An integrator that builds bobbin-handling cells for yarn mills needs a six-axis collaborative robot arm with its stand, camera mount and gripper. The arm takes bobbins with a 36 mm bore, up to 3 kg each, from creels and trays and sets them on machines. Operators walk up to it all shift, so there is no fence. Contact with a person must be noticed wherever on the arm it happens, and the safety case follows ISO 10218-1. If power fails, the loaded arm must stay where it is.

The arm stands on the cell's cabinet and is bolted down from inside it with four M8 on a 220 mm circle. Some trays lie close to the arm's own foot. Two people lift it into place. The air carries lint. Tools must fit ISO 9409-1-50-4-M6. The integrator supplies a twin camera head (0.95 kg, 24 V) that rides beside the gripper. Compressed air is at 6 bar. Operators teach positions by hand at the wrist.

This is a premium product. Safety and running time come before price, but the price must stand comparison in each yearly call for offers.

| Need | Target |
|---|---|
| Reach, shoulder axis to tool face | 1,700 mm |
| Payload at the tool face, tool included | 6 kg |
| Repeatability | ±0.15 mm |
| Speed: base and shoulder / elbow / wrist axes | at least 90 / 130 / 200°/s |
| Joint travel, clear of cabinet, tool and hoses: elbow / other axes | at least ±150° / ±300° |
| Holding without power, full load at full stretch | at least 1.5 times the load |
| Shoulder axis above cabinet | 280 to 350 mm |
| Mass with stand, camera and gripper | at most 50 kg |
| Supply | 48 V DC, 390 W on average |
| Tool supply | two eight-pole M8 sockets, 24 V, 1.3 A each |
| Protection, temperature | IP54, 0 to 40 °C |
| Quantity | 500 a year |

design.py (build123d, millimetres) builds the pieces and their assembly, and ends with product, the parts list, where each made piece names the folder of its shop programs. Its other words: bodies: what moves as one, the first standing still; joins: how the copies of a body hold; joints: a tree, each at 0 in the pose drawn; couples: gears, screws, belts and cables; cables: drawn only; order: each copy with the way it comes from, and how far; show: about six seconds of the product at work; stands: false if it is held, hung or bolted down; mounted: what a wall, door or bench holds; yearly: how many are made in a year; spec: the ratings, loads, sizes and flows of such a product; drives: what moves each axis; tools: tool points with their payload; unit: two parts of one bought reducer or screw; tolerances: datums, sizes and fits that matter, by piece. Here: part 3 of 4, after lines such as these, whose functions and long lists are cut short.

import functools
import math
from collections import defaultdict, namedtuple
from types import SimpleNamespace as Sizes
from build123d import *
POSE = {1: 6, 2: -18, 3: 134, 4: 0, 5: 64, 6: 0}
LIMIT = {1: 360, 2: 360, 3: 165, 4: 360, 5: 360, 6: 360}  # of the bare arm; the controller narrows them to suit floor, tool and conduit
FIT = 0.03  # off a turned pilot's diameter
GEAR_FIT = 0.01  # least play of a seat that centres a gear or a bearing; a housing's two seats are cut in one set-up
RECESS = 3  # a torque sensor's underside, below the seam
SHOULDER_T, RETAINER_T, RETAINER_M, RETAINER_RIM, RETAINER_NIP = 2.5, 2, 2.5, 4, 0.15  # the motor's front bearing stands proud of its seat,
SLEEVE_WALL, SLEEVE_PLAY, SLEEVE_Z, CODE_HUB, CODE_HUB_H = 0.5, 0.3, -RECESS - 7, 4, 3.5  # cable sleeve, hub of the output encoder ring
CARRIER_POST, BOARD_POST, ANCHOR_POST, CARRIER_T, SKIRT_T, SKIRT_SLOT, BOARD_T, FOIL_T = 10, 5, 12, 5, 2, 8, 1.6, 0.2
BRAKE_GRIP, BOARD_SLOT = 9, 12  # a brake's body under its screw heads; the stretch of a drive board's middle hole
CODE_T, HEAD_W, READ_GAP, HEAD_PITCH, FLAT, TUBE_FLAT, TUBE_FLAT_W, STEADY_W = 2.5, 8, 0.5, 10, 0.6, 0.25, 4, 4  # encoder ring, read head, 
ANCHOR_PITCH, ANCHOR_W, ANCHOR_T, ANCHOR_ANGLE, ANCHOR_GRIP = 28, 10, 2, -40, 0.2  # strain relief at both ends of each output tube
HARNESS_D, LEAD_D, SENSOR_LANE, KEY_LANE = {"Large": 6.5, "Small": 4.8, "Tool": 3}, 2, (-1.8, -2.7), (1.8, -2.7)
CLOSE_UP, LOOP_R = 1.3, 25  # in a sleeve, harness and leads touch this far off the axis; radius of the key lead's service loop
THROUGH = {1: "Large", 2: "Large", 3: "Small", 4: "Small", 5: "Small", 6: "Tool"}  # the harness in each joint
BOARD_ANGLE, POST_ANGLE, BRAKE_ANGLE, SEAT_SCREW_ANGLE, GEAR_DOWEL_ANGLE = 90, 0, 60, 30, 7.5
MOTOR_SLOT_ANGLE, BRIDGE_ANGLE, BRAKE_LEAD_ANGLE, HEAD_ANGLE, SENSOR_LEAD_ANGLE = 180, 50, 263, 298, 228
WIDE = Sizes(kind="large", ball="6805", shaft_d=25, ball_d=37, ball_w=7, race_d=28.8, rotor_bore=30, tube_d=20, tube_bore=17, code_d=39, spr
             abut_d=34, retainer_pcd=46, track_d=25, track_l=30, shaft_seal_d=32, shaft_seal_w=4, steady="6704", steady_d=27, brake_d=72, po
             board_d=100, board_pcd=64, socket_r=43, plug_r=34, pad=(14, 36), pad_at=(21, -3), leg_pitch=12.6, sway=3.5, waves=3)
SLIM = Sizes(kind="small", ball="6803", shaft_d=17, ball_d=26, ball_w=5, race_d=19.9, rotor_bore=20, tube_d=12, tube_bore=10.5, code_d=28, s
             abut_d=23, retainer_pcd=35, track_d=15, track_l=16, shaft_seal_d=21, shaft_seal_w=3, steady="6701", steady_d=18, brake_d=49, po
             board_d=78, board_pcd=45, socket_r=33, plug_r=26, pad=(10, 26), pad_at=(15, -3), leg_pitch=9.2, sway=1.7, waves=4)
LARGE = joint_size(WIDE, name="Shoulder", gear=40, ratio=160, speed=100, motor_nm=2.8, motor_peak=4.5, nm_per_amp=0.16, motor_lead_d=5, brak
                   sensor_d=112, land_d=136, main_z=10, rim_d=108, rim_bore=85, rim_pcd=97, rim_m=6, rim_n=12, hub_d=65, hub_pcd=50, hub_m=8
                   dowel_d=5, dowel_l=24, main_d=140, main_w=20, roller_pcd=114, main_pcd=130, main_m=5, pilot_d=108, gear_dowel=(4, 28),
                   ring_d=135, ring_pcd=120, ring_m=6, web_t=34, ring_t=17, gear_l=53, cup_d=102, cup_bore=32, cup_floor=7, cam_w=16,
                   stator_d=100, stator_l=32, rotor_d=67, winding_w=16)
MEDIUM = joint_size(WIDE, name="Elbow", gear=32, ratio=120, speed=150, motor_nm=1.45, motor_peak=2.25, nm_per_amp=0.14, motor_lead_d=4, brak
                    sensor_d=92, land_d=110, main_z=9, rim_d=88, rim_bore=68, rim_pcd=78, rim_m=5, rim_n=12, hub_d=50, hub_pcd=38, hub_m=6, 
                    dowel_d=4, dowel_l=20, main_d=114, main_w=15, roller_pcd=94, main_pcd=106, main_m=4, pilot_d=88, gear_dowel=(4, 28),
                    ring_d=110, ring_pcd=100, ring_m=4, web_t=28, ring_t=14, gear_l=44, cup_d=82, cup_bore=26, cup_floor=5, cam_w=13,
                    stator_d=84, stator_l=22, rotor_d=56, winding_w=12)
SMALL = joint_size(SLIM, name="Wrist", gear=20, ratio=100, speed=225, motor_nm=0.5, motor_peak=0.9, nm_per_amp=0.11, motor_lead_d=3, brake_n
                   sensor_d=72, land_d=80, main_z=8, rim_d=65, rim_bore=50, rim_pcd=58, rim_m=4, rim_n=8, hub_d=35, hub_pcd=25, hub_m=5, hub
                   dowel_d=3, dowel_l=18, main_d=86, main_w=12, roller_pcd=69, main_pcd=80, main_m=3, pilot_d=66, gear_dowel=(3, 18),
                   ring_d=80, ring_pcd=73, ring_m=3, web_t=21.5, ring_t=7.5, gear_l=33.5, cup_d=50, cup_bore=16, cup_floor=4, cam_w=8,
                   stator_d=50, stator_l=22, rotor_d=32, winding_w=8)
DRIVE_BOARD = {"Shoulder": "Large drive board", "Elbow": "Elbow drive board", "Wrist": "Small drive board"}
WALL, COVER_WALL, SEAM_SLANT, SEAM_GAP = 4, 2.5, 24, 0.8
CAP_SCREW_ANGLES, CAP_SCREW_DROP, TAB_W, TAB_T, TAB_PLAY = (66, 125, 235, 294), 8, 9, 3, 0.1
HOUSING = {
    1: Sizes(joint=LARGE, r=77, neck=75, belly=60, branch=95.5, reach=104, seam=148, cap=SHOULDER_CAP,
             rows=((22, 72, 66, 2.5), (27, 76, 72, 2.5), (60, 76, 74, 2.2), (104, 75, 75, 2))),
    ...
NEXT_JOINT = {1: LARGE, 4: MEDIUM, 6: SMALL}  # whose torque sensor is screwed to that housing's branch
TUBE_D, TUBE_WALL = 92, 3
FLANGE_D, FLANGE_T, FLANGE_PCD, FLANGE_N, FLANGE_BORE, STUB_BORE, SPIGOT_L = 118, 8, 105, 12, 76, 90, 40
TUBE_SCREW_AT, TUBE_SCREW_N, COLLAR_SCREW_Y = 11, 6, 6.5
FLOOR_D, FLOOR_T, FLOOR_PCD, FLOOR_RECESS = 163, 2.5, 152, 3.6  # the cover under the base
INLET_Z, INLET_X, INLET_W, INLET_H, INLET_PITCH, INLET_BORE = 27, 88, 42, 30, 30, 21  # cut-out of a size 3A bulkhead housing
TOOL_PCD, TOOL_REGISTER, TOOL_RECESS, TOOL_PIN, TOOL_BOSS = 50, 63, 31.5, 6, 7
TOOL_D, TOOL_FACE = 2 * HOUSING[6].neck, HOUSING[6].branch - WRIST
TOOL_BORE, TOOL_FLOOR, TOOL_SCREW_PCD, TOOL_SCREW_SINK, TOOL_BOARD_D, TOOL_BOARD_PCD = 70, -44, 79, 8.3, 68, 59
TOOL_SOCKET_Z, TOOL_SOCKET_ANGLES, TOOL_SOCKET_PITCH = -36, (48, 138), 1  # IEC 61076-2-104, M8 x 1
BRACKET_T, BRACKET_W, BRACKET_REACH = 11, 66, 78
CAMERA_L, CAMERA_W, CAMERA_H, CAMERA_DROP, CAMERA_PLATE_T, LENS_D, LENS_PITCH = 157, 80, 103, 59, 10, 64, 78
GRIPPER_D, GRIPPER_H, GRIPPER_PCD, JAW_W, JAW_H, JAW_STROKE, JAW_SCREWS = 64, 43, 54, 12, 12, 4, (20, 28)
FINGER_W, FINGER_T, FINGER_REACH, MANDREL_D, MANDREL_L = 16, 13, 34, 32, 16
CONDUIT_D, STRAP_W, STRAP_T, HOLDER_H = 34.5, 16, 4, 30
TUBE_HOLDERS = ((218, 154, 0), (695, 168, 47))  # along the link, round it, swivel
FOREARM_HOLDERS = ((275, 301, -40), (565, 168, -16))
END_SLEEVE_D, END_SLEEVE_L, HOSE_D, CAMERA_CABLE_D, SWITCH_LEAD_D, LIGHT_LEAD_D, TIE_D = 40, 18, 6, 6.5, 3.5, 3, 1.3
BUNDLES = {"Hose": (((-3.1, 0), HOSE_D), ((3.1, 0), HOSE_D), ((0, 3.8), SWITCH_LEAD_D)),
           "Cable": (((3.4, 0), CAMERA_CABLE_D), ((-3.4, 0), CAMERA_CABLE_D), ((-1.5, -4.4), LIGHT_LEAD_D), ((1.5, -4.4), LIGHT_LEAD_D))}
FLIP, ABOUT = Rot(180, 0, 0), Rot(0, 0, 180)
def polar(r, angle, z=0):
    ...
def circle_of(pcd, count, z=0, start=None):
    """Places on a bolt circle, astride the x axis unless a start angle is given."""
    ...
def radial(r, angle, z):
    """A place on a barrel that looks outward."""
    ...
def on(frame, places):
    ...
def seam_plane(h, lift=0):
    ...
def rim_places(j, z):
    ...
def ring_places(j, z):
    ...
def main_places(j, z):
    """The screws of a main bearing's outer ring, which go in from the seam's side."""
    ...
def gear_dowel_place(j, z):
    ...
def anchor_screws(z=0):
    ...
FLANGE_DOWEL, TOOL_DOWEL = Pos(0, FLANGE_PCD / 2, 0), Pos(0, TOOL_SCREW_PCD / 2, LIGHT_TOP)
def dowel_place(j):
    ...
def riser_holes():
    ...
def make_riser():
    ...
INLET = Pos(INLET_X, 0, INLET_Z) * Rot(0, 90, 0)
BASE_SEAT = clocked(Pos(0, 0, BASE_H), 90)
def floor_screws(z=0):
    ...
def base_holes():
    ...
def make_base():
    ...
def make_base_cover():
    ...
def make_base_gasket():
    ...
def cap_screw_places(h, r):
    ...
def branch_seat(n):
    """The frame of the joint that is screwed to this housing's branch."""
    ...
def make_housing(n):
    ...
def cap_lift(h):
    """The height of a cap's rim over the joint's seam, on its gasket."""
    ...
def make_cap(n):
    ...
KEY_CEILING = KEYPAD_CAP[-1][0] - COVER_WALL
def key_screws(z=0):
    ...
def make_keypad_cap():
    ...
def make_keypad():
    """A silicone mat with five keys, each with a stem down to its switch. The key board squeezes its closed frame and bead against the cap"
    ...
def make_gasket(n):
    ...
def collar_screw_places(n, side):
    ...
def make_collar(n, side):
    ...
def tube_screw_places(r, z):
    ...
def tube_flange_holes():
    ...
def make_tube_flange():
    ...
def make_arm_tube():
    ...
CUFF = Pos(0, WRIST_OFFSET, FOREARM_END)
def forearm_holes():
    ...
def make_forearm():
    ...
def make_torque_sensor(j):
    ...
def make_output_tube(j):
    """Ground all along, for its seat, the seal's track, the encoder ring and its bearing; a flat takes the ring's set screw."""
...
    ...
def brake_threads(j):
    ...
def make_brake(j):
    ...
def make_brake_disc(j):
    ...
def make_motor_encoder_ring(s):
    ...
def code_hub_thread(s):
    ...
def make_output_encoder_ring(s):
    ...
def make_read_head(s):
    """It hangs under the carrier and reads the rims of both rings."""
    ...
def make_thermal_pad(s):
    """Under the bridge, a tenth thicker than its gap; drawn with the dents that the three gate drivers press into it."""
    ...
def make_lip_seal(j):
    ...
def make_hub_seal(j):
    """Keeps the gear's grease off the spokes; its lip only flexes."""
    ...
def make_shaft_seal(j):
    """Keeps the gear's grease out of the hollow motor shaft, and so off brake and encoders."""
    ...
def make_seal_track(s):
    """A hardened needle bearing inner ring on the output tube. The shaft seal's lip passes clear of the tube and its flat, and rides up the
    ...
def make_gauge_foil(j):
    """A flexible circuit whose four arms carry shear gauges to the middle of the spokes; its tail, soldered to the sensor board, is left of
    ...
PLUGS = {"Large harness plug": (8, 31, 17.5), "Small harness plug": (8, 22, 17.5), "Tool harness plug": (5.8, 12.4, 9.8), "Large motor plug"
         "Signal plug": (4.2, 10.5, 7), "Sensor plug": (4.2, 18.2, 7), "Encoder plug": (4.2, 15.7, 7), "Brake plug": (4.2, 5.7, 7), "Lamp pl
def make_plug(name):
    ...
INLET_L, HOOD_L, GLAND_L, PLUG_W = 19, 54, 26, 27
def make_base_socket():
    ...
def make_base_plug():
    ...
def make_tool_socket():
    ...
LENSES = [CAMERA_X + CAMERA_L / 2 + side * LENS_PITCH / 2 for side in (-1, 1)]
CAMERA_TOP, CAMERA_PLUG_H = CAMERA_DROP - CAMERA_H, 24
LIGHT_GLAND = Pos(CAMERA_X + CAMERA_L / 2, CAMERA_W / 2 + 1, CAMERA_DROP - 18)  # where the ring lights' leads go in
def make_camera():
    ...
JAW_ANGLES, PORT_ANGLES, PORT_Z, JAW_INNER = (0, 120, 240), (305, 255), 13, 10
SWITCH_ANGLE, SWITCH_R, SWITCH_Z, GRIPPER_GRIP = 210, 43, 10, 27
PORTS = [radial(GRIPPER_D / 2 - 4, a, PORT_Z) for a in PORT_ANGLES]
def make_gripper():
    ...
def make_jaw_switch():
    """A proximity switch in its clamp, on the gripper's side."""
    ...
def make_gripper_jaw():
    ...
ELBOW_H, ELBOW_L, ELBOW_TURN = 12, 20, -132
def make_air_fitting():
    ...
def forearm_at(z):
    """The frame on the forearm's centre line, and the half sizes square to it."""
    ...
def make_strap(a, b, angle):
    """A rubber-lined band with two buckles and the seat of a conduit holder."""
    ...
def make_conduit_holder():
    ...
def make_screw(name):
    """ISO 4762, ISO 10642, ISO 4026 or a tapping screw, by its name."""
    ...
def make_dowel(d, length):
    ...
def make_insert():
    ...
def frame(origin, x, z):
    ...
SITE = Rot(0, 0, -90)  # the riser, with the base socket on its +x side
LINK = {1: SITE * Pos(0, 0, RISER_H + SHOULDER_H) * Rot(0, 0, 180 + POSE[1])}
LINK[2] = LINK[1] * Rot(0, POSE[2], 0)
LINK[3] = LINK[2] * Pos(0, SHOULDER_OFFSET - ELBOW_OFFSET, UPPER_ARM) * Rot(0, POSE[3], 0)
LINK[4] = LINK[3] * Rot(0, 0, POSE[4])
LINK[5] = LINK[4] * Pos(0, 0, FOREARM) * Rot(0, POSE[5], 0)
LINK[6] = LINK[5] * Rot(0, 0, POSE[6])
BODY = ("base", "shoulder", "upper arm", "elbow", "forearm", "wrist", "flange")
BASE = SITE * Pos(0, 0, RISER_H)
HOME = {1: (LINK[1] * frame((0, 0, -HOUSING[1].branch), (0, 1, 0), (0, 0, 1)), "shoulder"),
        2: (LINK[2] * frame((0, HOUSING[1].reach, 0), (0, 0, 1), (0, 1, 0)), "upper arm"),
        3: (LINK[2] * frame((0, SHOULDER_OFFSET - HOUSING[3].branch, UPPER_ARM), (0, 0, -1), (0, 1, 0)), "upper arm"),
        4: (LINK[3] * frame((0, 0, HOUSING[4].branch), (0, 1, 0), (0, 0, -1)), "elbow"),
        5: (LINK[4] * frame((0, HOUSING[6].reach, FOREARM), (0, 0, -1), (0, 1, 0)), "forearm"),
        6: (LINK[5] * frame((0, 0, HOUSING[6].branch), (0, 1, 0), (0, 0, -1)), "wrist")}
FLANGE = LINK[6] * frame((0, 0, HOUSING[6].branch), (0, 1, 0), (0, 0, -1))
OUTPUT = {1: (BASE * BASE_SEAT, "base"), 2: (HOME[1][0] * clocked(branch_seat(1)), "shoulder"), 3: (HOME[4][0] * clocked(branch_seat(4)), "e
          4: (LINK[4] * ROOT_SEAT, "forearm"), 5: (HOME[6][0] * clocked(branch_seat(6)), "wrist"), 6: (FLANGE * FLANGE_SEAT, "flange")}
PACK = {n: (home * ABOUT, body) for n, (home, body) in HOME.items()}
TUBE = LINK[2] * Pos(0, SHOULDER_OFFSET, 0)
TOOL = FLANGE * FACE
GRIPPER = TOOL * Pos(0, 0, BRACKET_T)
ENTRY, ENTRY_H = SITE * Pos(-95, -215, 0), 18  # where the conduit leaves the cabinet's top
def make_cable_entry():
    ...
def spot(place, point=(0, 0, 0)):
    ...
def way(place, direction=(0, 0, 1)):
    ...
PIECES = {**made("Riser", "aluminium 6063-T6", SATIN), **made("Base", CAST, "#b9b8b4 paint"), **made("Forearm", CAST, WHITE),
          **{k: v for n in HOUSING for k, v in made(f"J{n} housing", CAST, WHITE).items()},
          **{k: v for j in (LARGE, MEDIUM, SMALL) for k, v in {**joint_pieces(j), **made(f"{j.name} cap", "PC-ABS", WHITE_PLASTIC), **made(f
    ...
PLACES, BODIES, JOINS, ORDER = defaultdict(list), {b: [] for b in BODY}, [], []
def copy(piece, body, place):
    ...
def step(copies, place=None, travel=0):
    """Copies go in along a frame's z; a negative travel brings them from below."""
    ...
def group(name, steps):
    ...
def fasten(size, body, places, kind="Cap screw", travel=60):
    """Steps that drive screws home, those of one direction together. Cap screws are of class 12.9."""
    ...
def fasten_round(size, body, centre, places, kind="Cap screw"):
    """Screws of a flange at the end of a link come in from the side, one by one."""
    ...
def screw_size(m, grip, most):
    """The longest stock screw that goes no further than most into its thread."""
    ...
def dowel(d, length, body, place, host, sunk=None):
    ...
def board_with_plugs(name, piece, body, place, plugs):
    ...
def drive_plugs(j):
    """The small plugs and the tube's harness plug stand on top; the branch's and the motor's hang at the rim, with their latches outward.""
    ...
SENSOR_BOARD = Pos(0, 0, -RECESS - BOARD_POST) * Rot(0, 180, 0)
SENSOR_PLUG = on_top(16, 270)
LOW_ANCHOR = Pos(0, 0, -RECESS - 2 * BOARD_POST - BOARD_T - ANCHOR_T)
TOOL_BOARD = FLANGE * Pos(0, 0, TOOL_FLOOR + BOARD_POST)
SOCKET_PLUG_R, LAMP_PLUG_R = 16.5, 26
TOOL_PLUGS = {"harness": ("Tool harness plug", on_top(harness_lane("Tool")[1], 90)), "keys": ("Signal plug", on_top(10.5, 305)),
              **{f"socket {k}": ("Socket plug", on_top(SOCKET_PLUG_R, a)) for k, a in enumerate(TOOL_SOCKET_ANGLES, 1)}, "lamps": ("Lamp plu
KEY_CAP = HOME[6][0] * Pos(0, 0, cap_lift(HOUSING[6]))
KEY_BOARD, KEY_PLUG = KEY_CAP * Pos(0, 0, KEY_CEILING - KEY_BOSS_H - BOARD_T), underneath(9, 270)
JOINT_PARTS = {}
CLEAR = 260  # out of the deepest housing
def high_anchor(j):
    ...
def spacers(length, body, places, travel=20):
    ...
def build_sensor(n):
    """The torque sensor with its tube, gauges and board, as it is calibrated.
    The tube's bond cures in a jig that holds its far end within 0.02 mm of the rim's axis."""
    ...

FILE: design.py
def build_housing(n):
    """The housing with its main bearing, both seals and the gear's dowel."""
    j, (home, body), (out, driven) = HOUSING[n].joint, HOME[n], OUTPUT[n]
    housing, outer, seal = (copy(p, body, home) for p in (f"J{n} housing", f"{j.name} main bearing outer ring", f"{j.name} lip seal"))
    inner, hub_seal = (copy(f"{j.name} {p}", driven, out) for p in ("main bearing inner ring", "hub seal"))
    JOINS.extend([[seal, housing, "press"], [hub_seal, inner, "press"]])
    JOINT_PARTS[n].housing = housing
    return group(f"J{n} housing with its bearing", [
        step(housing), dowel(*j.gear_dowel, body, PACK[n][0] * gear_dowel_place(j, j.ring_z), housing, j.dowel_sunk), step([inner, outer], home, -50),
        *fasten(screw_size(j.main_m, j.main_w, 2.7 * j.main_m), body, on(home, main_places(j, j.main_z))), step(hub_seal, home, -30), step(seal, home, -10)])


def build_motor(n):
    """Each bearing is pressed by the ring that is tight: the front one into the case, then the shaft into it, backed through the retainer."""
    j, (home, body), spinning = HOUSING[n].joint, PACK[n], f"J{n} rotor"
    size = j.kind.capitalize()
    case, stator, seat, brake = (copy(f"{j.name} {p}", body, home) for p in ("motor case", "stator", "brake seat", "brake"))
    shaft, rotor, cam, disc = (copy(f"{j.name} {p}", spinning, home) for p in ("motor shaft", "rotor", "wave generator", "brake disc"))
    front, rear = ([copy(f"{size} bearing {r} ring", b, home * Pos(0, 0, z)) for r, b in (("inner", spinning), ("outer", body))] for z in (j.front_z, j.rear_z))
    retainer, spring = copy(f"{size} bearing retainer", body, home * Pos(0, 0, j.front_z) * FLIP), copy(f"{size} wave spring", body, home * Pos(0, 0, j.rear_z + j.ball_w))
    seal, code = copy(f"{size} shaft seal", spinning, home * Pos(0, 0, j.cam_z)), copy(f"{size} motor encoder ring", spinning, home * Pos(0, 0, j.brake_top + READ_GAP))
    # the shaft's flats drive cam, brake disc and encoder ring, and retaining compound keeps them on and seals them; the disc floats on its hub
    JOINS.extend([[stator, case, "glue"], *([p, shaft, "glue"] for p in (rotor, cam, disc, code)),
                  [front[0], shaft, "press"], [rear[0], shaft, "press"], [front[1], case, "press"], [seal, cam, "press"]])
    vars(JOINT_PARTS[n]).update(stator=stator, rotor=rotor, cam=cam)
    spindle = group(f"J{n} rotor", [step(shaft), step(rotor, home, 90), step(rear, home, 60)])
    return group(f"J{n} motor", [
        step(case), step(front, home, -30), step(retainer, home, -30), *fasten(f"M{RETAINER_M}x6", body, on(home, retainer_places(j, j.front_z - RETAINER_T)), "Countersunk screw"),
        step(stator, home, 60), step(spindle, home, 100), step(spring, home, 60), step(seat, home, 60),
        *fasten("M3x8", body, on(home, seat_screw_places(j, j.case_d / 2)), travel=15), step(cam, home, -40), step(seal, home, -15), step([brake, disc], home, 50),
        *fasten("M3x16", body, on(home, circle_of(j.post_pcd, 3, j.brake_z + BRAKE_GRIP, BRAKE_ANGLE))), step(code, home, 20)])


def build_rear(n):
    """The steps from the output encoder's ring to the drive board."""
    j, (home, body), (_, driven) = HOUSING[n].joint, PACK[n], OUTPUT[n]
    size, hub, holes = j.kind.capitalize(), HOME[n][0] * Pos(0, 0, j.code_z), encoder_carrier_holes(j)
    carrier, head = copy(f"{j.name} encoder carrier", body, home), copy(f"{size} encoder head", body, home * Rot(0, 0, HEAD_ANGLE) * Pos(0, 0, j.carrier_z))
    steady = [copy(f"{size} tube bearing {r} ring", b, home * Pos(0, 0, j.carrier_z)) for r, b in (("inner", driven), ("outer", body))]
    pad = copy(f"{size} thermal pad", body, home * Rot(0, 0, BRIDGE_ANGLE) * Pos(*j.pad_at, j.carrier_top))
    JOINS.extend([[steady[1], carrier, "press"], [pad, carrier, "glue"]])
    reader = group(f"J{n} encoder carrier", [step(carrier), step(steady, home, -50), step(head, home, -50), *fasten("M2x8", body, on(home * Pos(0, 0, -holes[2].head[1]), holes[2].places))])
    board, anchor = home * Pos(0, 0, j.board_z), home * high_anchor(j)
    _, plugged = board_with_plugs(f"J{n} drive board", DRIVE_BOARD[j.name], body, board, drive_plugs(j).values())
    drive = group(f"J{n} drive", [step(plugged), spacers(ANCHOR_POST, body, on(anchor, anchor_screws(-ANCHOR_POST))),
                                  *fasten("M3x5", body, on(anchor * FLIP, anchor_screws(ANCHOR_POST + BOARD_T))),
                                  step(copy(f"{THROUGH[n]} cable anchor", body, anchor), anchor, 20), *fasten("M3x5", body, on(anchor, anchor_screws(ANCHOR_T)))])
    return [step(copy(f"{size} output encoder ring", driven, hub), home, 80), *fasten(f"M2.5x{CODE_HUB}", driven, on(hub * Pos(TUBE_FLAT, 0, 0), code_hub_thread(j).places), "Set screw", 70),
            spacers(CARRIER_POST, body, on(home, brake_threads(j).places), 80), step(reader, home, 80),
            *fasten("M3x10", body, on(home * Pos(0, 0, -0.2), holes[0].places), "Countersunk screw"), spacers(BOARD_POST, body, on(home, holes[1].places), 80),
            step(pad, home, 80), step(drive, home, 80), *fasten("M3x5", body, on(home * Pos(0, 0, BOARD_POST + BOARD_T), holes[1].places))]


def build_joint(n, link):
    """The steps that build joint n up from the link on its output. Motor and gear come out again while the main bearing holds the arm.
    A film of flange sealant shuts the gear's grease in: on both faces of the rigid ring, and on the seats of both rings of the main bearing.
    Torque in N m: M8 36, M6 15 and M5 8.5 in the sensor's hub, which grips 1.35 times the brake's torque or more at a friction of 0.12; M6 11, M5 6.5, M4 3.2 and M3 1.4 in castings."""
    j, (home, body), (out, driven) = HOUSING[n].joint, PACK[n], OUTPUT[n]
    cup, ring = copy(f"{j.name} flexspline", driven, out), copy(f"{j.name} circular spline", body, home)
    JOINT_PARTS[n] = Sizes(cup=cup)
    return [dowel(j.dowel_d, j.dowel_l, driven, out * dowel_place(j), link, j.dowel_d + 1.5), step(build_sensor(n), out, 60), step(build_housing(n), home, CLEAR),
            *fasten(screw_size(j.rim_m, j.step_z + RECESS, 2 * j.rim_m + 3), driven, on(out, rim_places(j, j.step_z)), travel=CLEAR), step(cup, out, CLEAR),
            *fasten(screw_size(j.hub_m, j.cup_floor, 1.85 * j.hub_m), driven, on(out, circle_of(j.hub_pcd, j.hub_n, j.web_z + j.cup_floor)), travel=CLEAR),
            step(ring, home, CLEAR), step(build_motor(n), home, CLEAR),
            *fasten(screw_size(j.ring_m, j.flange_top - j.ring_z, 3 * j.ring_m), body, on(home, ring_places(j, j.flange_top)), travel=CLEAR), *build_rear(n)]


def close_joint(n):
    """The steps that put gasket and cap on housing n."""
    h, (home, body) = HOUSING[n], HOME[n]
    cap = copy("Keypad cap" if n == 6 else f"{h.joint.name} cap", body, home * Pos(0, 0, cap_lift(h)))
    gasket = copy(f"{h.joint.name} gasket", body, home * Location(seam_plane(h)))
    JOINS.append([gasket, JOINT_PARTS[n].housing, "glue"])
    steps = [step(cap)]
    for place in on(home, cap_screw_places(h, h.r - WALL - TAB_PLAY)):
        steps.append(step(insert := copy("Insert", body, place), place, 12))
        JOINS.append([insert, cap, "press"])  # knurled, and pressed in hot
    if n == 6:
        _, keys = board_with_plugs("key board", "Key board", body, KEY_BOARD, [("Signal plug", KEY_PLUG)])
        steps += [step(copy("Keypad", body, KEY_CAP * Pos(0, 0, KEY_CEILING)), home, -120), step(keys, home, -120),
                  *fasten("2.2x6.5", body, on(KEY_BOARD * FLIP, key_screws()), "Tapping screw", 120)]
    return [step(gasket, home, 110), step(group(f"J{n} cap", steps), home, 110), *fasten("M3x8", body, on(home, cap_screw_places(h, h.r - 0.3)), "Countersunk screw", 12)]


def build_base():
    riser, base = copy("Riser", "base", SITE), copy("Base", "base", BASE)
    socket, plug = copy("Base socket", "base", BASE * INLET), copy("Base plug", "base", BASE * INLET * Pos(0, 0, INLET_L))
    floor = BASE * Pos(0, 0, FLOOR_RECESS) * FLIP
    JOINS.append([gasket := copy("Base gasket", "base", floor), base, "glue"])
    closed = group("closed base", [step(base), step(gasket, floor, 10), step(copy("Base cover", "base", floor * Pos(0, 0, SEAM_GAP)), floor, 10),
                                   *fasten("M3x10", "base", on(floor, floor_screws(SEAM_GAP + FLOOR_T)), "Countersunk screw")])
    return [step(riser), step(copy("Cable entry", "base", ENTRY), ENTRY, 30), *(dowel(5, 12, "base", p, riser) for p in on(SITE, riser_holes()[1].places)), step(closed, BASE, 40),
            *fasten("M8x30", "base", on(BASE, base_holes()[0].places)), step(socket, BASE * INLET, 30),
            *fasten("M3x8", "base", on(BASE * INLET, circle_of(INLET_PITCH, 2, 3))), step(plug, BASE * INLET, 30),
            *build_joint(1, base), *build_joint(2, JOINT_PARTS[1].housing)]


def build_wrist():
    cup, lid = copy("Tool flange", "flange", FLANGE), copy("Output flange", "flange", FLANGE)
    _, board = board_with_plugs("tool board", "Tool board", "flange", TOOL_BOARD, TOOL_PLUGS.values())
    light, lamps = copy("Light ring", "flange", FLANGE), copy("Lamp strip", "flange", FLANGE)
    JOINS.extend([[light, cup, "glue"], [lamps, cup, "glue"]])
    sockets = [FLANGE * radial(TOOL_D / 2 - 1.5, a, TOOL_SOCKET_Z) for a in TOOL_SOCKET_ANGLES]
    return group("wrist", [step(cup), *(step(copy("Tool socket", "flange", p), p, 20) for p in sockets),
                           {"put": [lamps], "in_place": "wound"}, step(light, FLANGE, 20), spacers(BOARD_POST, "flange", on(FLANGE, tool_board_screws(TOOL_FLOOR)), 60), step(board, FLANGE, 60),
                           *fasten("M3x5", "flange", on(TOOL_BOARD, tool_board_screws(BOARD_T))),
                           dowel(3, 8, "flange", FLANGE * TOOL_DOWEL, cup), step(copy("Flange seal", "flange", FLANGE), FLANGE, 20), step(lid, FLANGE, 30),
                           *fasten("M3x45", "flange", on(TOOL, circle_of(TOOL_SCREW_PCD, 8, -TOOL_BOSS - TOOL_SCREW_SINK))),
                           *build_joint(6, lid), *build_joint(5, JOINT_PARTS[6].housing)])


def build_arm():
    steps = build_base()
    ends = {n: HOME[n][0] * branch_seat(n) for n in (2, 3)}
    tube = copy("Arm tube", "upper arm", ends[2] * Pos(0, 0, FLANGE_T))
    forearm = copy("Forearm", "forearm", LINK[4])
    elbow = [step(forearm), *build_joint(4, forearm), *build_joint(3, JOINT_PARTS[4].housing)]
    pinned = {}
    for n, side in ((2, steps), (3, elbow)):  # each flange is dowelled and screwed to its housing before the tube is in the driver's way
        JOINS.append([flange := copy("Tube flange", "upper arm", ends[n]), tube, "glue"])
        side += [dowel(5, 12, "upper arm", ends[n] * FLANGE_DOWEL, JOINT_PARTS[n].housing), step(flange, ends[n], 30), *fasten("M6x20", "upper arm", on(ends[n], tube_flange_holes()[0].places))]
        pinned[n] = fasten("M4x8", "upper arm", on(ends[n], tube_screw_places(TUBE_D / 2 - 0.2, FLANGE_T + TUBE_SCREW_AT)), "Countersunk screw", 25)
    steps += [step(tube, ends[2], 60), *pinned[2], step(group("forearm and elbow", elbow), ends[3], -60), *pinned[3],
              step(build_wrist(), LINK[4], 30), *fasten_round("M4x25", "forearm", LINK[4] * CUFF, on(LINK[4], forearm_holes()[2].places), "Countersunk screw")]
    for n in HOUSING:
        steps += close_joint(n)
    for n in ends:
        for side, hand in ((1, "left"), (-1, "right")):
            steps += [step(copy(f"{HOUSING[n].joint.name} collar {hand}", "upper arm", HOME[n][0]), HOME[n][0] * Rot(-90, 0, 0), 80 * side),
                      *fasten("M3x16" if n == 2 else "M3x10", "upper arm", [HOME[n][0] * p * Pos(0, 0, -0.4) for p in collar_screw_places(n, side)], "Countersunk screw", 20)]
    return steps

FITTINGS, JAW_SWITCH = [GRIPPER * p * Rot(0, 0, -ELBOW_TURN) for p in PORTS], GRIPPER * Rot(0, 0, SWITCH_ANGLE)


def build_tool():
    bracket, plate, camera = copy("Tool bracket", "flange", TOOL), copy("Camera plate", "flange", TOOL * PLATE), copy("Camera", "flange", TOOL)
    windows = [copy("Ring light window", "flange", TOOL * Pos(x, 0, CAMERA_DROP - 3)) for x in LENSES]
    jaws = [copy("Gripper jaw", f"jaw {k}", GRIPPER * Rot(0, 0, a)) for k, a in enumerate(JAW_ANGLES, 1)]
    head = group("camera on its bracket", [step([camera, *windows]), step(plate, TOOL * PLATE, 20),
                                           *fasten("M4x12", "flange", [TOOL * PLATE * Pos(x, y, -4.5) for x, y in CAMERA_SCREWS])])
    steps = [dowel(TOOL_PIN, 12, "flange", TOOL * Pos(TOOL_PCD / 2, 0, 0), "Tool flange-1"), step(bracket, TOOL, 20),
             *fasten("M6x12", "flange", on(TOOL, circle_of(TOOL_PCD, 4, BRACKET_T - 6.5))), step(head, TOOL * PLATE, -30),
             *fasten("M5x16", "flange", [TOOL * PLATE * Pos(x, y, PLATE_LUG) for x, y in PLATE_SCREWS], travel=25),
             step([copy("Gripper", "flange", GRIPPER), copy("Jaw switch", "flange", JAW_SWITCH), *jaws], TOOL, 30),
             *fasten("M4x35", "flange", on(TOOL * Pos(0, 0, GRIPPER_GRIP), tool_bracket_holes()[2].places)),
             *(step(copy("Air fitting", "flange", p), p, 15) for p in FITTINGS)]
    for k, angle in enumerate(JAW_ANGLES, 1):
        place = GRIPPER * Rot(0, 0, angle) * Pos(0, 0, GRIPPER_H + 0.5)
        steps += [step(copy("Finger", f"jaw {k}", place), TOOL, 40), *fasten("M3x16", f"jaw {k}", [place * Pos(x, 0, FINGER_T - 3.5) for x in JAW_SCREWS])]
    return steps


STRAPS = [("Tube strap", "upper arm", TUBE * Pos(0, 0, z) * Rot(0, 0, angle), TUBE_D / 2, TUBE_D / 2, 0, swivel) for z, angle, swivel in TUBE_HOLDERS]
STRAPS += [(piece, "forearm", LINK[4] * forearm_at(z)[0], *forearm_at(z)[1:], angle, swivel) for piece, (z, angle, swivel) in zip(("Forearm strap", "Wrist strap"), FOREARM_HOLDERS)]
HOLDERS = [place * Rot(0, 0, angle) * Pos(max(a, b) + STRAP_T + HOLDER_H, 0, 0) * Rot(-swivel, 0, 0) for _, _, place, a, b, angle, swivel in STRAPS]
MOUTH = HOLDERS[3] * Pos(10, 0, 62) * Rot(0, 17, 0)


def build_conduit_kit():
    steps = []
    for (piece, body, place, *_), holder in zip(STRAPS, HOLDERS):
        JOINS.append([strap := copy(piece, body, place), "Arm tube-1" if body == "upper arm" else "Forearm-1", "tie"])  # laid round the link and buckled
        steps += [{"put": [strap], "in_place": "wound"}, step(copy("Conduit holder", body, holder), holder * Rot(0, 90, 0), 30)]
    return [*steps, step(copy("Conduit end sleeve", "forearm", MOUTH), MOUTH, 20)]


ORDER.extend(build_arm() + build_tool() + build_conduit_kit())


# ================================================================ cables and hoses
def cable(d, finish, *stops):
    """Stops are (body, frame, point) or (body, frame, point, direction); without one, the cable heads from neighbour to neighbour."""
    points = [Vector(spot(place, point)) for _, place, point, *_ in stops]
    through = []
    for k, (body, place, _, *direction) in enumerate(stops):
        legs = [(b - a).normalized() for a, b in zip(points[max(k - 1, 0):k + 1], points[max(k - 1, 0) + 1:k + 2])]
        through.append([body, list(points[k]), way(place, direction[0]) if direction else list(sum(legs, Vector()).normalized())])
    return {"d": d, "finish": finish, "through": through}


def backward(stops):
    return [(body, place, point, *(tuple(-v for v in d) for d in direction)) for body, place, point, *direction in reversed(stops)]


RISE, SINK = (0, 0, 1), (0, 0, -1)


def into_plug(body, board, plug):
    return (body, board * plug[1], (0, 0, PLUGS[plug[0]][2]), SINK)


def into_drive(n, name):
    j, (home, body) = HOUSING[n].joint, PACK[n]
    return into_plug(body, home * Pos(0, 0, j.board_z), drive_plugs(j)[name])


def arch(body, place, start, end, z, d):
    """The crown of a lead that rises at start and comes down at end, no higher than its least bends need."""
    a, b, bend = Vector(*start[:2], z + 3.1 * d), Vector(*end[:2], z + 3.1 * d), 3.1 * d
    on_to = (b - a).normalized()
    return [(body, place, tuple(p), tuple(on_to)) for p in ([a + on_to * bend, b - on_to * bend] if (b - a).length > 2 * bend + 4 else [(a + b) / 2])]


def through_the_tube(n, lane):
    """A lead from the anchor under joint n's torque sensor to the one over its drive board. Harness and leads close up and snake through the sleeve:
    5.5 mm of slack at the shoulder and 3 mm at the wrist, of which a full turn either way takes up about half."""
    j, (home, body), (out, driven) = HOUSING[n].joint, PACK[n], OUTPUT[n]
    low, high = out * LOW_ANCHOR, home * high_anchor(j) * Pos(0, 0, ANCHOR_T)
    x, y, _ = way(low.inverse() * high, (1, 0, 0))
    twist, length, crests = math.degrees(math.atan2(y, x)), (high.position - low.position).length, []
    across, aside = (math.copysign(LEAD_D / 2, lane[0]), -CLOSE_UP - LEAD_D / 2) if lane[0] else (0, HARNESS_D[THROUGH[n]] / 2 - CLOSE_UP)
    for k in range(2 * j.waves):
        share = (k + 0.75) / (2 * j.waves + 0.5)
        crests.append((driven if k < j.waves else body, low * Rot(0, 0, twist * share), (across + j.sway * (-1) ** k, aside, length * share), RISE))
    return [(driven, low, (*lane, 0), RISE), *crests, (body, high, (*lane, 0), RISE)]


def over_to(n, name, lane, d):
    """From joint n's upper anchor over to a plug on its drive board."""
    j, (home, body) = HOUSING[n].joint, PACK[n]
    kind, plug = drive_plugs(j)[name]
    start = spot(high_anchor(j), (*lane, ANCHOR_T))
    mouth = j.board_z + BOARD_T + PLUGS[kind][2]
    level = (body, home, (*spot(plug)[:2], start[2]), SINK) if start[2] > mouth else (body, home, (*start[:2], mouth), RISE)
    return [*[level] * (start[2] < mouth), *arch(body, home, start, spot(plug), max(start[2], mouth), d), *[level] * (start[2] > mouth), into_drive(n, name)]


def up_the_tube(n):
    lane = harness_lane(THROUGH[n])
    return [*through_the_tube(n, lane), *over_to(n, "tube", lane, HARNESS_D[THROUGH[n]])]


def round_the_axis(body, place, r, angle, z, climb=0, outward=0):
    """A stop of a cable that runs clockwise round a joint's axis."""
    return (body, place * Rot(0, 0, angle), (r, 0, z), (outward, -1, climb))


def down_the_branch(n):
    """The harness from joint n's drive board into its branch. It lies loosely half round the motor, which gives the slack to draw its plug."""
    h, j, (home, body) = HOUSING[n], HOUSING[n].joint, HOME[n]
    d, mouth = HARNESS_D[j.kind.capitalize()], j.board_z - PLUGS[drive_plugs(j)["branch"][0]][2]
    beside, lane = max(j.case_d / 2 + 2 + d / 2, j.socket_r), j.case_d / 2 + 4 + d / 2
    high, low = min(mouth - 3.2 * d, j.case_top + 1), max(h.branch, j.flange_top + j.ring_m + d / 2) + 4
    return [*backward([into_drive(n, "branch")]), round_the_axis(body, home, beside, 172, high, -1.2, (beside - j.socket_r) / 10),
            round_the_axis(body, home, lane, 105, low + (high - low) / 8, -0.15), round_the_axis(body, home, lane, 40, low, -0.05),
            *([] if n in NEXT_JOINT else [(body, home, (h.reach, 0, h.branch), (1, 0, 0))])]


def joint_leads(n):
    j, (home, body), (out, driven) = HOUSING[n].joint, PACK[n], OUTPUT[n]
    bend, z, slot = 3.1 * j.motor_lead_d, motor_lead_z(j), home * Rot(0, 0, MOTOR_SLOT_ANGLE)
    wrap, rise = j.stator_d / 2 - 0.5 + bend, j.board_z - PLUGS[drive_plugs(j)["motor"][0]][2] - z
    leads = [cable(j.motor_lead_d, "orange rubber", (body, slot, (wrap - bend - 1, 0, z), (1, 0, 0)), (body, slot, (wrap, -bend, z), (0, -1, 0)),  # its slack lies round the motor
                   round_the_axis(body, home, wrap + 2, BRIDGE_ANGLE + 50, z + rise / 6, 0.1), round_the_axis(body, home, wrap - 1, BRIDGE_ANGLE + 25, z + rise / 4, 0.1, -0.4), into_drive(n, "motor"))]
    rim, turn, top = j.board_d / 2 + 1.5, 3.1 * LEAD_D, j.board_z + BOARD_T + PLUGS["Encoder plug"][2]
    for name, angle, r, z in (("brake", BRAKE_LEAD_ANGLE, j.brake_d / 2, j.brake_top - 4), ("encoder", HEAD_ANGLE, j.code_d / 2 + READ_GAP + HEAD_W, j.carrier_z - 5)):
        at = home * Rot(0, 0, angle)
        leads.append(cable(LEAD_D, "red rubber" if name == "brake" else "grey rubber", (body, at, (r, 0, z), (1, 0, 0)), (body, at, (rim - turn, 0, z), (1, 0, 0)),
                           (body, at, (rim, 0, z + turn), RISE), (body, at, (rim, 0, j.board_z), RISE), (body, at, (j.plug_r + 1.9 * turn, 0, top + 0.45 * turn), (-0.5, 0, 1)),
                           (body, at, (j.plug_r + turn, 0, top + turn), (-1, 0, 0)), into_drive(n, name)))
    plug, lane = Vector(spot(SENSOR_BOARD * SENSOR_PLUG, (0, 0, PLUGS["Sensor plug"][2]))), Vector(spot(LOW_ANCHOR, SENSOR_LANE))
    return [*leads, cable(LEAD_D, "grey rubber", (driven, out, plug, SINK), (driven, out, (plug + lane) / 2 - Vector(0, 0, (lane - plug).length / 2), lane - plug),
                          *through_the_tube(n, SENSOR_LANE), *over_to(n, "sensor", SENSOR_LANE, LEAD_D))]


def key_lead():
    """From the tool board up through J6. A turn and a half of it lie under the keypad, so that the cap can be held 250 mm away to plug it."""
    (home, body), turn, through = HOME[6], 3.1 * LEAD_D, through_the_tube(6, KEY_LANE)
    start, end = into_plug("flange", TOOL_BOARD, TOOL_PLUGS["keys"]), into_plug(body, KEY_BOARD, ("Signal plug", KEY_PLUG))
    plug, low, high, mouth = (Vector(spot(home.inverse() * place, point)) for _, place, point, _ in (start, through[0], through[-1], end))
    coil = [round_the_axis(body, home, LOOP_R - k, 132 - 98 * k, mouth.Z + z, climb) for k, (z, climb) in enumerate(((-3, 0.2), *[(2, 0)] * 5))]
    return cable(LEAD_D, "grey rubber", *backward([start]), ("flange", home, (plug + low) / 2 + Vector(1, 0, 0), low - plug - Vector(0, 0, 2 * turn)), *through,
                 (body, home, high + Vector(-turn, 0, turn), (-1, 0, 0)), *coil, (body, home, mouth - Vector(polar(turn, 150, turn)), polar(1, 150)), end)


def tool_leads():
    turn, top, leads = 3.1 * LEAD_D, TOOL_FLOOR + BOARD_POST + BOARD_T + PLUGS["Socket plug"][2], []
    for k, angle in enumerate(TOOL_SOCKET_ANGLES, 1):
        at = FLANGE * Rot(0, 0, angle)
        leads.append(cable(LEAD_D, "grey rubber", ("flange", at, (TOOL_BORE / 2 + 0.5, 0, TOOL_SOCKET_Z), (-1, 0, 0)), ("flange", at, (SOCKET_PLUG_R + 2 * turn, 0, top), RISE),
                           ("flange", at, (SOCKET_PLUG_R + turn, 0, top + turn), (-1, 0, 0)), into_plug("flange", TOOL_BOARD, TOOL_PLUGS[f"socket {k}"])))
    return [*leads, cable(LEAD_D, "grey rubber", *(("flange", FLANGE * STRIP_LEAD, (0, 0, z), SINK) for z in (0, -10)), into_plug("flange", TOOL_BOARD, TOOL_PLUGS["lamps"])), key_lead()]


def harness():
    """Each run is a bundle of loose, finely stranded cores, whose ready-crimped contacts click into the plug once they are threaded"""
    thick, thin, last = HARNESS_D.values()
    sweep = [("forearm", LINK[4] * forearm_at(z)[0], (0, 0, 0), RISE) for z in range(140, 600, 100)]
    return [cable(thick, "black rubber", ("base", BASE * INLET, (0, 0, -3), SINK), ("base", BASE, (21, spot(BASE_SEAT, harness_lane("Large"))[1], INLET_Z - 9), (-1, 0, 0)), *up_the_tube(1)),
            cable(thick, "black rubber", *down_the_branch(1), *up_the_tube(2)),
            cable(thick, "black rubber", *down_the_branch(2), *backward(down_the_branch(3))),
            cable(thin, "black rubber", *down_the_branch(4), *up_the_tube(3)),
            cable(thin, "black rubber", *backward(up_the_tube(4)), *sweep, *backward(down_the_branch(5))),
            cable(thin, "black rubber", *down_the_branch(6), *up_the_tube(5)),
            cable(last, "black rubber", *backward(up_the_tube(6)), into_plug("flange", TOOL_BOARD, TOOL_PLUGS["harness"])), *tool_leads()]


def along(body, place, *points):
    return [(body, place, p) for p in points]


# the ways of the bundles: link, point, and whether a tie sits there
WAYS = {"Hose": ((5, (40, 254, -92), False), (5, (2, 280, -42), False), (5, (-52, 262, 5), True), (5, (-72, 175, 9), True), (6, (-70, 100, 18), True), (6, (-68, 68, 39), True)),
        "Cable": ((5, (20, 185, -88), False), (5, (-48, 134, -37), True), (5, (-72, 78, 13), True), (6, (-83, -28, 69), True), (6, (-80, -90, 88), False),
                  (6, (-66, -132, 82), True), (6, (-52, -158, 60), True))}


def stations(bundle):
    """Body, frame and tie of each point on a bundle's way; z runs along it, and x as near the flange's axis as it can."""
    points = [MOUTH.position] + [(LINK[n] * Pos(point)).position for n, point, _ in WAYS[bundle]]
    legs = [(b - a).normalized() for a, b in zip(points, points[1:])]
    ahead, down = [(a + b).normalized() for a, b in zip(legs, legs[1:] + [legs[-1] * 2 - legs[-2]])], Vector(way(LINK[6]))
    return [(BODY[n], frame(at, down - z * down.dot(z), z), tied) for (n, _, tied), at, z in zip(WAYS[bundle], points[1:], ahead)]


def tie(bundle, body, place):
    """A cable tie, drawn as a cord round its bundle, on which it rides"""
    ((x, _), d), top = BUNDLES[bundle][0], max(math.hypot(*lane) + size / 2 for lane, size in BUNDLES[bundle][2:]) + TIE_D / 2 + 0.2
    x, r, place = abs(x), (CAMERA_CABLE_D + TIE_D) / 2 + 0.2, place * Rot(0, 0, 180 * (bundle == "Cable"))
    return cable(TIE_D, "black plastic", *((body, place, (u, v, 0), heading) for u, v, heading in (
        (-x - d - TIE_D, -r, (1, 0, 0)), (x, -r, (1, 0, 0)), (x + r, 0, (0, 1, 0)), (0, max(top, r), (-1, 0, 0)), (-x - r, 0, (0, -1, 0)), (-x - r, -r, (0, -1, 0)))))


def dress():
    """The arm cable, the conduit, and the hoses and leads from its mouth on; the conduit is corrugated, and they run all through it"""
    held = [[(body, holder, (0, 0, z), RISE) for z in (-STRAP_W, STRAP_W)] for (_, body, *_), holder in zip(STRAPS, HOLDERS)]
    runs = [cable(9, "#2b2022 rubber", ("base", BASE * INLET, (0, 0, INLET_L + HOOD_L + GLAND_L), RISE), *along("base", SITE, (226, 8, 165), (222, 32, 115), (182, 58, 62)), ("base", SITE, (140, 84, 5), (-0.3, 0.2, -1))),
            cable(CONDUIT_D, "#efece2 plastic", ("base", ENTRY, (0, 0, 1), RISE), ("base", ENTRY, (0, 0, ENTRY_H + 8), RISE),
                  *along("base", SITE, (-55, -198, 104), (46, -149, 147), (134, -88, 112), (160, -76, 62), (134, -128, 29), (88, -226, 87)),
                  *along("upper arm", LINK[2], (-88, 284, -67), (-92, 266, 86)), *held[0], *along("upper arm", LINK[2], (-66, 240, 367), (-56, 252, 510), (-60, 252, 620)), *held[1],
                  *along("upper arm", LINK[2], (-109, 142, 735), (-165, 52, 723), (-192, -15, 650)), *along("forearm", LINK[4], (258, -125, 130), (175, -78, 207)), *held[2],
                  *along("forearm", LINK[4], (-22, 14, 368), (-52, 62, 450)), *held[3], ("forearm", MOUTH, (0, 0, -END_SLEEVE_L), RISE), ("forearm", MOUTH, (0, 0, 0), RISE))]
    hoses, cables = ([[(body, place, (*lane, 0), RISE) for body, place, _ in stations(bundle)] for lane, _ in BUNDLES[bundle]] for bundle in BUNDLES)
    for k, (fitting, lens) in enumerate(zip(FITTINGS, LENSES)):
        runs += [cable(HOSE_D, "#0a6fd6 plastic", ("forearm", MOUTH, (3 - 7 * k, -7, 0), RISE), *hoses[k], ("flange", fitting, (-ELBOW_L, 0, ELBOW_H), (1, 0, 0))),
                 cable(CAMERA_CABLE_D, "#8b5a94 plastic", ("forearm", MOUTH, (7 * k - 4, 7, 0), RISE), *cables[k],
                       *along("flange", LINK[6], *((((-34, -180, 26), (-14, -156, 6)), ((-36, -182, 16), (-14, -200, 2)))[k])), ("flange", TOOL, (lens, 0, CAMERA_TOP - CAMERA_PLUG_H), RISE))]
    runs.append(cable(SWITCH_LEAD_D, "black rubber", ("forearm", MOUTH, (0, -12, 0), RISE), *hoses[2], *along("flange", LINK[6], (-47, 45, 106)),
                      ("flange", JAW_SWITCH, (SWITCH_R, 0, SWITCH_Z), RISE)))
    over = along("flange", TOOL, (178, -24, -78), (189, 10, -90))
    for k, down in enumerate((((32, 5, -110), (18, 7, -74), (1, 3, -36)), ((38, 0, -119), (57, 6, -80), (46, 7, -36)))):  # over the camera and down its side to the ring lights
        end = ((-3, 2, 0), RISE) if k == 0 else ((7, 2, 4), (-1, 0, 0.3))
        runs.append(cable(LIGHT_LEAD_D, "black rubber", ("forearm", MOUTH, (2 - 4 * k, 12, 0), RISE), *cables[2 + k], *((b, p * Pos(3.5 * k, 0, 0), at) for b, p, at in over),
                          *along("flange", TOOL * LIGHT_GLAND, *down), ("flange", TOOL * LIGHT_GLAND, *end)))
    return runs + [tie(bundle, body, place) for bundle in BUNDLES for body, place, tied in stations(bundle) if tied]


# ================================================================ axes
AXIS = {n: way(LINK[n], (0, 1, 0) if n in (2, 3, 5) else (0, 0, 1)) for n in LINK}
JOINTS = [{"name": f"J{n}", "type": "hinge", "on": BODY[n - 1], "moves": BODY[n], "at": spot(HOME[n][0]), "axis": AXIS[n], "range": [-LIMIT[n] - POSE[n], LIMIT[n] - POSE[n]]} for n in LINK]
JOINTS += [{"name": f"J{n} rotor", "type": "hinge", "on": HOME[n][1], "moves": f"J{n} rotor", "at": spot(HOME[n][0], (0, 0, HOUSING[n].joint.front_z)), "axis": AXIS[n]} for n in LINK]
JOINTS += [{"name": f"jaw {k}", "type": "slide", "on": "flange", "moves": f"jaw {k}", "at": spot(GRIPPER, polar(JAW_SCREWS[0], a, GRIPPER_H - JAW_H / 2)),
            "axis": way(GRIPPER, polar(1, a)), "range": [0, JAW_STROKE]} for k, a in enumerate(JAW_ANGLES, 1)]


def jaws_at(mm):
    return {f"jaw {k}": mm for k in (1, 2, 3)}


def held(*seats):
    """The drawing's fits of a piece's round seats: diameter, height and class."""
    return {"general": "ISO 2768-mK", "features": [{"at": [d / 2, 0, z], "size": fit} for d, z, fit in seats]}


def joint_fits(j):
    return {f"{j.name} torque sensor": held((j.rim_d - GEAR_FIT, j.main_z - 1.5, "h6"), (j.cup_bore - GEAR_FIT, j.web_z + 1.5, "h6")),
            f"{j.name} motor case": held((j.ring_d + GEAR_FIT, j.case_z - 1.5, "H7"), (j.seat_d, j.seat_z + 1.5, "H7")),
            f"{j.name} brake seat": held((j.seat_d - FIT, j.seat_z + 1.5, "h6"), (j.skirt_bore - FIT, j.case_top + 1.5, "h6"), (j.ball_d + GEAR_FIT, j.seat_z + 1.5, "H7")),
            f"{j.name} encoder carrier": held((j.skirt_bore, j.case_top + 1.5, "H7")),
            **{f"J{n} housing": held((j.main_d + GEAR_FIT, j.web_z - 1.5, "H7"), (j.pilot_d, j.ring_z - 1.5, "H7")) for n, h in HOUSING.items() if h.joint is j}}


def placed(piece, shape):
    return [place * shape for place in PLACES[piece]]


def screws(piece):
    return placed(piece, make_screw(PIECES[piece]["bought"]))


if __name__ == "__main__":
    assembly = Compound(children=[
        *placed("Arm tube", make_arm_tube()),  # Arm tube
        *placed("Base", make_base()),  # Base
        *placed("Base cover", make_base_cover()),  # Base cover
        *placed("Base gasket", make_base_gasket()),  # Base gasket
        *placed("Camera plate", make_camera_plate()),  # Camera plate
        *placed("Elbow brake seat", make_brake_seat(MEDIUM)),  # Elbow brake seat
        *placed("Elbow cable sleeve", make_cable_sleeve(MEDIUM)),  # Elbow cable sleeve
        *placed("Elbow cap", make_cap(3)),  # Elbow cap
        *placed("Elbow collar left", make_collar(3, 1)),  # Elbow collar left
        *placed("Elbow collar right", make_collar(3, -1)),  # Elbow collar right
        *placed("Elbow drive board", make_drive_board(MEDIUM)),  # Elbow drive board
        *placed("Elbow encoder carrier", make_encoder_carrier(MEDIUM)),  # Elbow encoder carrier
        *placed("Elbow gasket", make_gasket(3)),  # Elbow gasket
        *placed("Elbow motor case", make_motor_case(MEDIUM)),  # Elbow motor case
        *placed("Elbow motor shaft", make_motor_shaft(MEDIUM)),  # Elbow motor shaft
        *placed("Elbow output tube", make_output_tube(MEDIUM)),  # Elbow output tube
        *placed("Elbow torque sensor", make_torque_sensor(MEDIUM)),  # Elbow torque sensor
        *placed("Finger", make_finger()),  # Finger
        *placed("Forearm", make_forearm()),  # Forearm
        *placed("J1 housing", make_housing(1)),  # J1 housing
        *placed("J2 housing", make_housing(2)),  # J2 housing
        *placed("J3 housing", make_housing(3)),  # J3 housing
        *placed("J4 housing", make_housing(4)),  # J4 housing
        *placed("J5 housing", make_housing(5)),  # J5 housing
        *placed("J6 housing", make_housing(6)),  # J6 housing
        *placed("Key board", make_key_board()),  # Key board
        *placed("Keypad", make_keypad()),  # Keypad
        *placed("Keypad cap", make_keypad_cap()),  # Keypad cap
        *placed("Large bearing retainer", make_bearing_retainer(WIDE)),  # Large bearing retainer
        *placed("Large cable anchor", make_cable_anchor("Large")),  # Large cable anchor
        *placed("Large drive board", make_drive_board(LARGE)),  # Large drive board
        *placed("Light ring", make_light_ring()),  # Light ring
        *placed("Output flange", make_output_flange()),  # Output flange
        *placed("Riser", make_riser()),  # Riser
        *placed("Sensor board", make_sensor_board()),  # Sensor board
        *placed("Shoulder brake seat", make_brake_seat(LARGE)),  # Shoulder brake seat
        *placed("Shoulder cable sleeve", make_cable_sleeve(LARGE)),  # Shoulder cable sleeve
        *placed("Shoulder cap", make_cap(1)),  # Shoulder cap
        *placed("Shoulder collar left", make_collar(2, 1)),  # Shoulder collar left
        *placed("Shoulder collar right", make_collar(2, -1)),  # Shoulder collar right
        *placed("Shoulder encoder carrier", make_encoder_carrier(LARGE)),  # Shoulder encoder carrier
        *placed("Shoulder gasket", make_gasket(1)),  # Shoulder gasket
        *placed("Shoulder motor case", make_motor_case(LARGE)),  # Shoulder motor case
        *placed("Shoulder motor shaft", make_motor_shaft(LARGE)),  # Shoulder motor shaft
        *placed("Shoulder output tube", make_output_tube(LARGE)),  # Shoulder output tube
        *placed("Shoulder torque sensor", make_torque_sensor(LARGE)),  # Shoulder torque sensor
        *placed("Small bearing retainer", make_bearing_retainer(SLIM)),  # Small bearing retainer
        *placed("Small cable anchor", make_cable_anchor("Small")),  # Small cable anchor
        *placed("Small drive board", make_drive_board(SMALL)),  # Small drive board
        *placed("Tool board", make_tool_board()),  # Tool board
        *placed("Tool bracket", make_tool_bracket()),  # Tool bracket
        *placed("Tool cable anchor", make_cable_anchor("Tool")),  # Tool cable anchor
        *placed("Tool flange", make_tool_flange()),  # Tool flange
        *placed("Tube flange", make_tube_flange()),  # Tube flange
        *placed("Wrist brake seat", make_brake_seat(SMALL)),  # Wrist brake seat
        *placed("Wrist cable sleeve", make_cable_sleeve(SMALL)),  # Wrist cable sleeve
        *placed("Wrist cap", make_cap(4)),  # Wrist cap
        *placed("Wrist encoder carrier", make_encoder_carrier(SMALL)),  # Wrist encoder carrier
        *placed("Wrist gasket", make_gasket(4)),  # Wrist gasket
        *placed("Wrist motor case", make_motor_case(SMALL)),  # Wrist motor case
        *placed("Wrist motor shaft", make_motor_shaft(SMALL)),  # Wrist motor shaft
        *placed("Wrist output tube", make_output_tube(SMALL)),  # Wrist output tube
        *placed("Wrist torque sensor", make_torque_sensor(SMALL)),  # Wrist torque sensor
        *placed("Air fitting", make_air_fitting()),  # Air fitting
        *placed("Base plug", make_base_plug()),  # Base plug
        *placed("Base socket", make_base_socket()),  # Base socket
        *placed("Brake plug", make_plug("Brake plug")),  # Brake plug
        *placed("Cable entry", make_cable_entry()),  # Cable entry
        *placed("Camera", make_camera()),  # Camera
        *placed("Conduit end sleeve", make_ring(CONDUIT_D + 0.2, END_SLEEVE_D, -END_SLEEVE_L, 0)),  # Conduit end sleeve
        *placed("Conduit holder", make_conduit_holder()),  # Conduit holder
        *placed("Elbow brake", make_brake(MEDIUM)),  # Elbow brake
        *placed("Elbow brake disc", make_brake_disc(MEDIUM)),  # Elbow brake disc
        *placed("Elbow circular spline", make_circular_spline(MEDIUM)),  # Elbow circular spline
        *placed("Elbow flexspline", make_flexspline(MEDIUM)),  # Elbow flexspline
        *placed("Elbow gauge foil", make_gauge_foil(MEDIUM)),  # Elbow gauge foil
        *placed("Elbow hub seal", make_hub_seal(MEDIUM)),  # Elbow hub seal
        *placed("Elbow lip seal", make_lip_seal(MEDIUM)),  # Elbow lip seal
        *placed("Elbow main bearing inner ring", make_main_bearing_inner_ring(MEDIUM)),  # Elbow main bearing inner ring
        *placed("Elbow main bearing outer ring", make_main_bearing_outer_ring(MEDIUM)),  # Elbow main bearing outer ring
        *placed("Elbow rotor", make_rotor(MEDIUM)),  # Elbow rotor
        *placed("Elbow stator", make_stator(MEDIUM)),  # Elbow stator
        *placed("Elbow wave generator", make_wave_generator(MEDIUM)),  # Elbow wave generator
        *placed("Encoder plug", make_plug("Encoder plug")),  # Encoder plug
        *placed("Flange seal", make_flange_seal()),  # Flange seal
        *placed("Forearm strap", make_strap(*STRAPS[2][3:6])),  # Forearm strap
        *placed("Gripper", make_gripper()),  # Gripper
        *placed("Gripper jaw", make_gripper_jaw()),  # Gripper jaw
        *placed("Jaw switch", make_jaw_switch()),  # Jaw switch
        *placed("Lamp plug", make_plug("Lamp plug")),  # Lamp plug
        *placed("Lamp strip", make_lamp_strip()),  # Lamp strip
        *placed("Large bearing inner ring", make_ball_ring(WIDE.shaft_d, WIDE.race_d, WIDE.ball_w)),  # Large bearing inner ring
        *placed("Large bearing outer ring", make_ball_ring(WIDE.ball_d, WIDE.race_d, WIDE.ball_w)),  # Large bearing outer ring
        *placed("Large encoder head", make_read_head(WIDE)),  # Large encoder head
        *placed("Large harness plug", make_plug("Large harness plug")),  # Large harness plug
        *placed("Large motor encoder ring", make_motor_encoder_ring(WIDE)),  # Large motor encoder ring
        *placed("Large motor plug", make_plug("Large motor plug")),  # Large motor plug
        *placed("Large output encoder ring", make_output_encoder_ring(WIDE)),  # Large output encoder ring
        *placed("Large seal track", make_seal_track(WIDE)),  # Large seal track
        *placed("Large shaft seal", make_shaft_seal(WIDE)),  # Large shaft seal
        *placed("Large thermal pad", make_thermal_pad(WIDE)),  # Large thermal pad
        *placed("Large tube bearing inner ring", make_ball_ring(WIDE.tube_d, WIDE.tube_d + 2.5, STEADY_W)),  # Large tube bearing inner ring
        *placed("Large tube bearing outer ring", make_ball_ring(WIDE.steady_d, WIDE.tube_d + 2.5, STEADY_W)),  # Large tube bearing outer ring
        *placed("Large wave spring", make_wave_spring(WIDE)),  # Large wave spring
        *placed("Ring light window", make_ring(LENS_D - 18, LENS_D, 0, 3.5)),  # Ring light window
        *placed("Sensor plug", make_plug("Sensor plug")),  # Sensor plug
        *placed("Shoulder brake", make_brake(LARGE)),  # Shoulder brake
        *placed("Shoulder brake disc", make_brake_disc(LARGE)),  # Shoulder brake disc
        *placed("Shoulder circular spline", make_circular_spline(LARGE)),  # Shoulder circular spline
        *placed("Shoulder flexspline", make_flexspline(LARGE)),  # Shoulder flexspline

        *placed("Shoulder gauge foil", make_gauge_foil(LARGE)),  # Shoulder gauge foil
        *placed("Shoulder hub seal", make_hub_seal(LARGE)),  # Shoulder hub seal
        *placed("Shoulder lip seal", make_lip_seal(LARGE)),  # Shoulder lip seal
        *placed("Shoulder main bearing inner ring", make_main_bearing_inner_ring(LARGE)),  # Shoulder main bearing inner ring
        *placed("Shoulder main bearing outer ring", make_main_bearing_outer_ring(LARGE)),  # Shoulder main bearing outer ring
        *placed("Shoulder rotor", make_rotor(LARGE)),  # Shoulder rotor
        *placed("Shoulder stator", make_stator(LARGE)),  # Shoulder stator
        *placed("Shoulder wave generator", make_wave_generator(LARGE)),  # Shoulder wave generator
        *placed("Signal plug", make_plug("Signal plug")),  # Signal plug
        *placed("Small bearing inner ring", make_ball_ring(SLIM.shaft_d, SLIM.race_d, SLIM.ball_w)),  # Small bearing inner ring
        *placed("Small bearing outer ring", make_ball_ring(SLIM.ball_d, SLIM.race_d, SLIM.ball_w)),  # Small bearing outer ring
        *placed("Small encoder head", make_read_head(SLIM)),  # Small encoder head
        *placed("Small harness plug", make_plug("Small harness plug")),  # Small harness plug
        *placed("Small motor encoder ring", make_motor_encoder_ring(SLIM)),  # Small motor encoder ring
        *placed("Small motor plug", make_plug("Small motor plug")),  # Small motor plug
        *placed("Small output encoder ring", make_output_encoder_ring(SLIM)),  # Small output encoder ring
        *placed("Small seal track", make_seal_track(SLIM)),  # Small seal track
        *placed("Small shaft seal", make_shaft_seal(SLIM)),  # Small shaft seal
        *placed("Small thermal pad", make_thermal_pad(SLIM)),  # Small thermal pad
        *placed("Small tube bearing inner ring", make_ball_ring(SLIM.tube_d, SLIM.tube_d + 2.5, STEADY_W)),  # Small tube bearing inner ring
        *placed("Small tube bearing outer ring", make_ball_ring(SLIM.steady_d, SLIM.tube_d + 2.5, STEADY_W)),  # Small tube bearing outer ring
        *placed("Small wave spring", make_wave_spring(SLIM)),  # Small wave spring
        *placed("Socket plug", make_plug("Socket plug")),  # Socket plug
        *placed("Tool harness plug", make_plug("Tool harness plug")),  # Tool harness plug
        *placed("Tool socket", make_tool_socket()),  # Tool socket
        *placed("Tube strap", make_strap(*STRAPS[0][3:6])),  # Tube strap
        *placed("Wrist brake", make_brake(SMALL)),  # Wrist brake
        *placed("Wrist brake disc", make_brake_disc(SMALL)),  # Wrist brake disc
        *placed("Wrist circular spline", make_circular_spline(SMALL)),  # Wrist circular spline
        *placed("Wrist flexspline", make_flexspline(SMALL)),  # Wrist flexspline
        *placed("Wrist gauge foil", make_gauge_foil(SMALL)),  # Wrist gauge foil
        *placed("Wrist hub seal", make_hub_seal(SMALL)),  # Wrist hub seal
        *placed("Wrist lip seal", make_lip_seal(SMALL)),  # Wrist lip seal
        *placed("Wrist main bearing inner ring", make_main_bearing_inner_ring(SMALL)),  # Wrist main bearing inner ring
        *placed("Wrist main bearing outer ring", make_main_bearing_outer_ring(SMALL)),  # Wrist main bearing outer ring
        *placed("Wrist rotor", make_rotor(SMALL)),  # Wrist rotor
        *placed("Wrist stator", make_stator(SMALL)),  # Wrist stator
        *placed("Wrist strap", make_strap(*STRAPS[3][3:6])),  # Wrist strap
        *placed("Wrist wave generator", make_wave_generator(SMALL)),  # Wrist wave generator
        *screws("Cap screw M2x8, thread lock"),  # Cap screw M2x8, thread lock
        *screws("Cap screw M3x16, thread lock"),  # Cap screw M3x16, thread lock
        *screws("Cap screw M3x20, thread lock"),  # Cap screw M3x20, thread lock
        *screws("Cap screw M3x25, thread lock"),  # Cap screw M3x25, thread lock
        *screws("Cap screw M3x45, thread lock"),  # Cap screw M3x45, thread lock
        *screws("Cap screw M3x5, thread lock"),  # Cap screw M3x5, thread lock
        *screws("Cap screw M3x8, thread lock"),  # Cap screw M3x8, thread lock
        *screws("Cap screw M4x12, thread lock"),  # Cap screw M4x12, thread lock
        *screws("Cap screw M4x25, thread lock"),  # Cap screw M4x25, thread lock
        *screws("Cap screw M4x30, thread lock"),  # Cap screw M4x30, thread lock
        *screws("Cap screw M4x35, thread lock"),  # Cap screw M4x35, thread lock
        *screws("Cap screw M5x12, thread lock"),  # Cap screw M5x12, thread lock
        *screws("Cap screw M5x16, thread lock"),  # Cap screw M5x16, thread lock
        *screws("Cap screw M5x30, thread lock"),  # Cap screw M5x30, thread lock
        *screws("Cap screw M5x35, thread lock"),  # Cap screw M5x35, thread lock
        *screws("Cap screw M6x12, thread lock"),  # Cap screw M6x12, thread lock
        *screws("Cap screw M6x16, thread lock"),  # Cap screw M6x16, thread lock
        *screws("Cap screw M6x20, thread lock"),  # Cap screw M6x20, thread lock
        *screws("Cap screw M6x40, thread lock"),  # Cap screw M6x40, thread lock
        *screws("Cap screw M8x20, thread lock"),  # Cap screw M8x20, thread lock
        *screws("Cap screw M8x30, thread lock"),  # Cap screw M8x30, thread lock
        *screws("Countersunk screw M2.5x6, thread lock"),  # Countersunk screw M2.5x6, thread lock
        *screws("Countersunk screw M3x10, thread lock"),  # Countersunk screw M3x10, thread lock
        *screws("Countersunk screw M3x16, thread lock"),  # Countersunk screw M3x16, thread lock
        *screws("Countersunk screw M3x8, thread lock"),  # Countersunk screw M3x8, thread lock
        *screws("Countersunk screw M4x25, thread lock"),  # Countersunk screw M4x25, thread lock
        *screws("Countersunk screw M4x8, thread lock"),  # Countersunk screw M4x8, thread lock
        *placed("Dowel 3x18", make_dowel(3, 18)),  # Dowel 3x18
        *placed("Dowel 3x8", make_dowel(3, 8)),  # Dowel 3x8
        *placed("Dowel 4x20", make_dowel(4, 20)),  # Dowel 4x20
        *placed("Dowel 4x28", make_dowel(4, 28)),  # Dowel 4x28
        *placed("Dowel 5x12", make_dowel(5, 12)),  # Dowel 5x12
        *placed("Dowel 5x24", make_dowel(5, 24)),  # Dowel 5x24
        *placed("Dowel 6x12", make_dowel(6, 12)),  # Dowel 6x12
        *placed("Insert", make_insert()),  # Insert
        *screws("Set screw M2.5x4, thread lock"),  # Set screw M2.5x4, thread lock
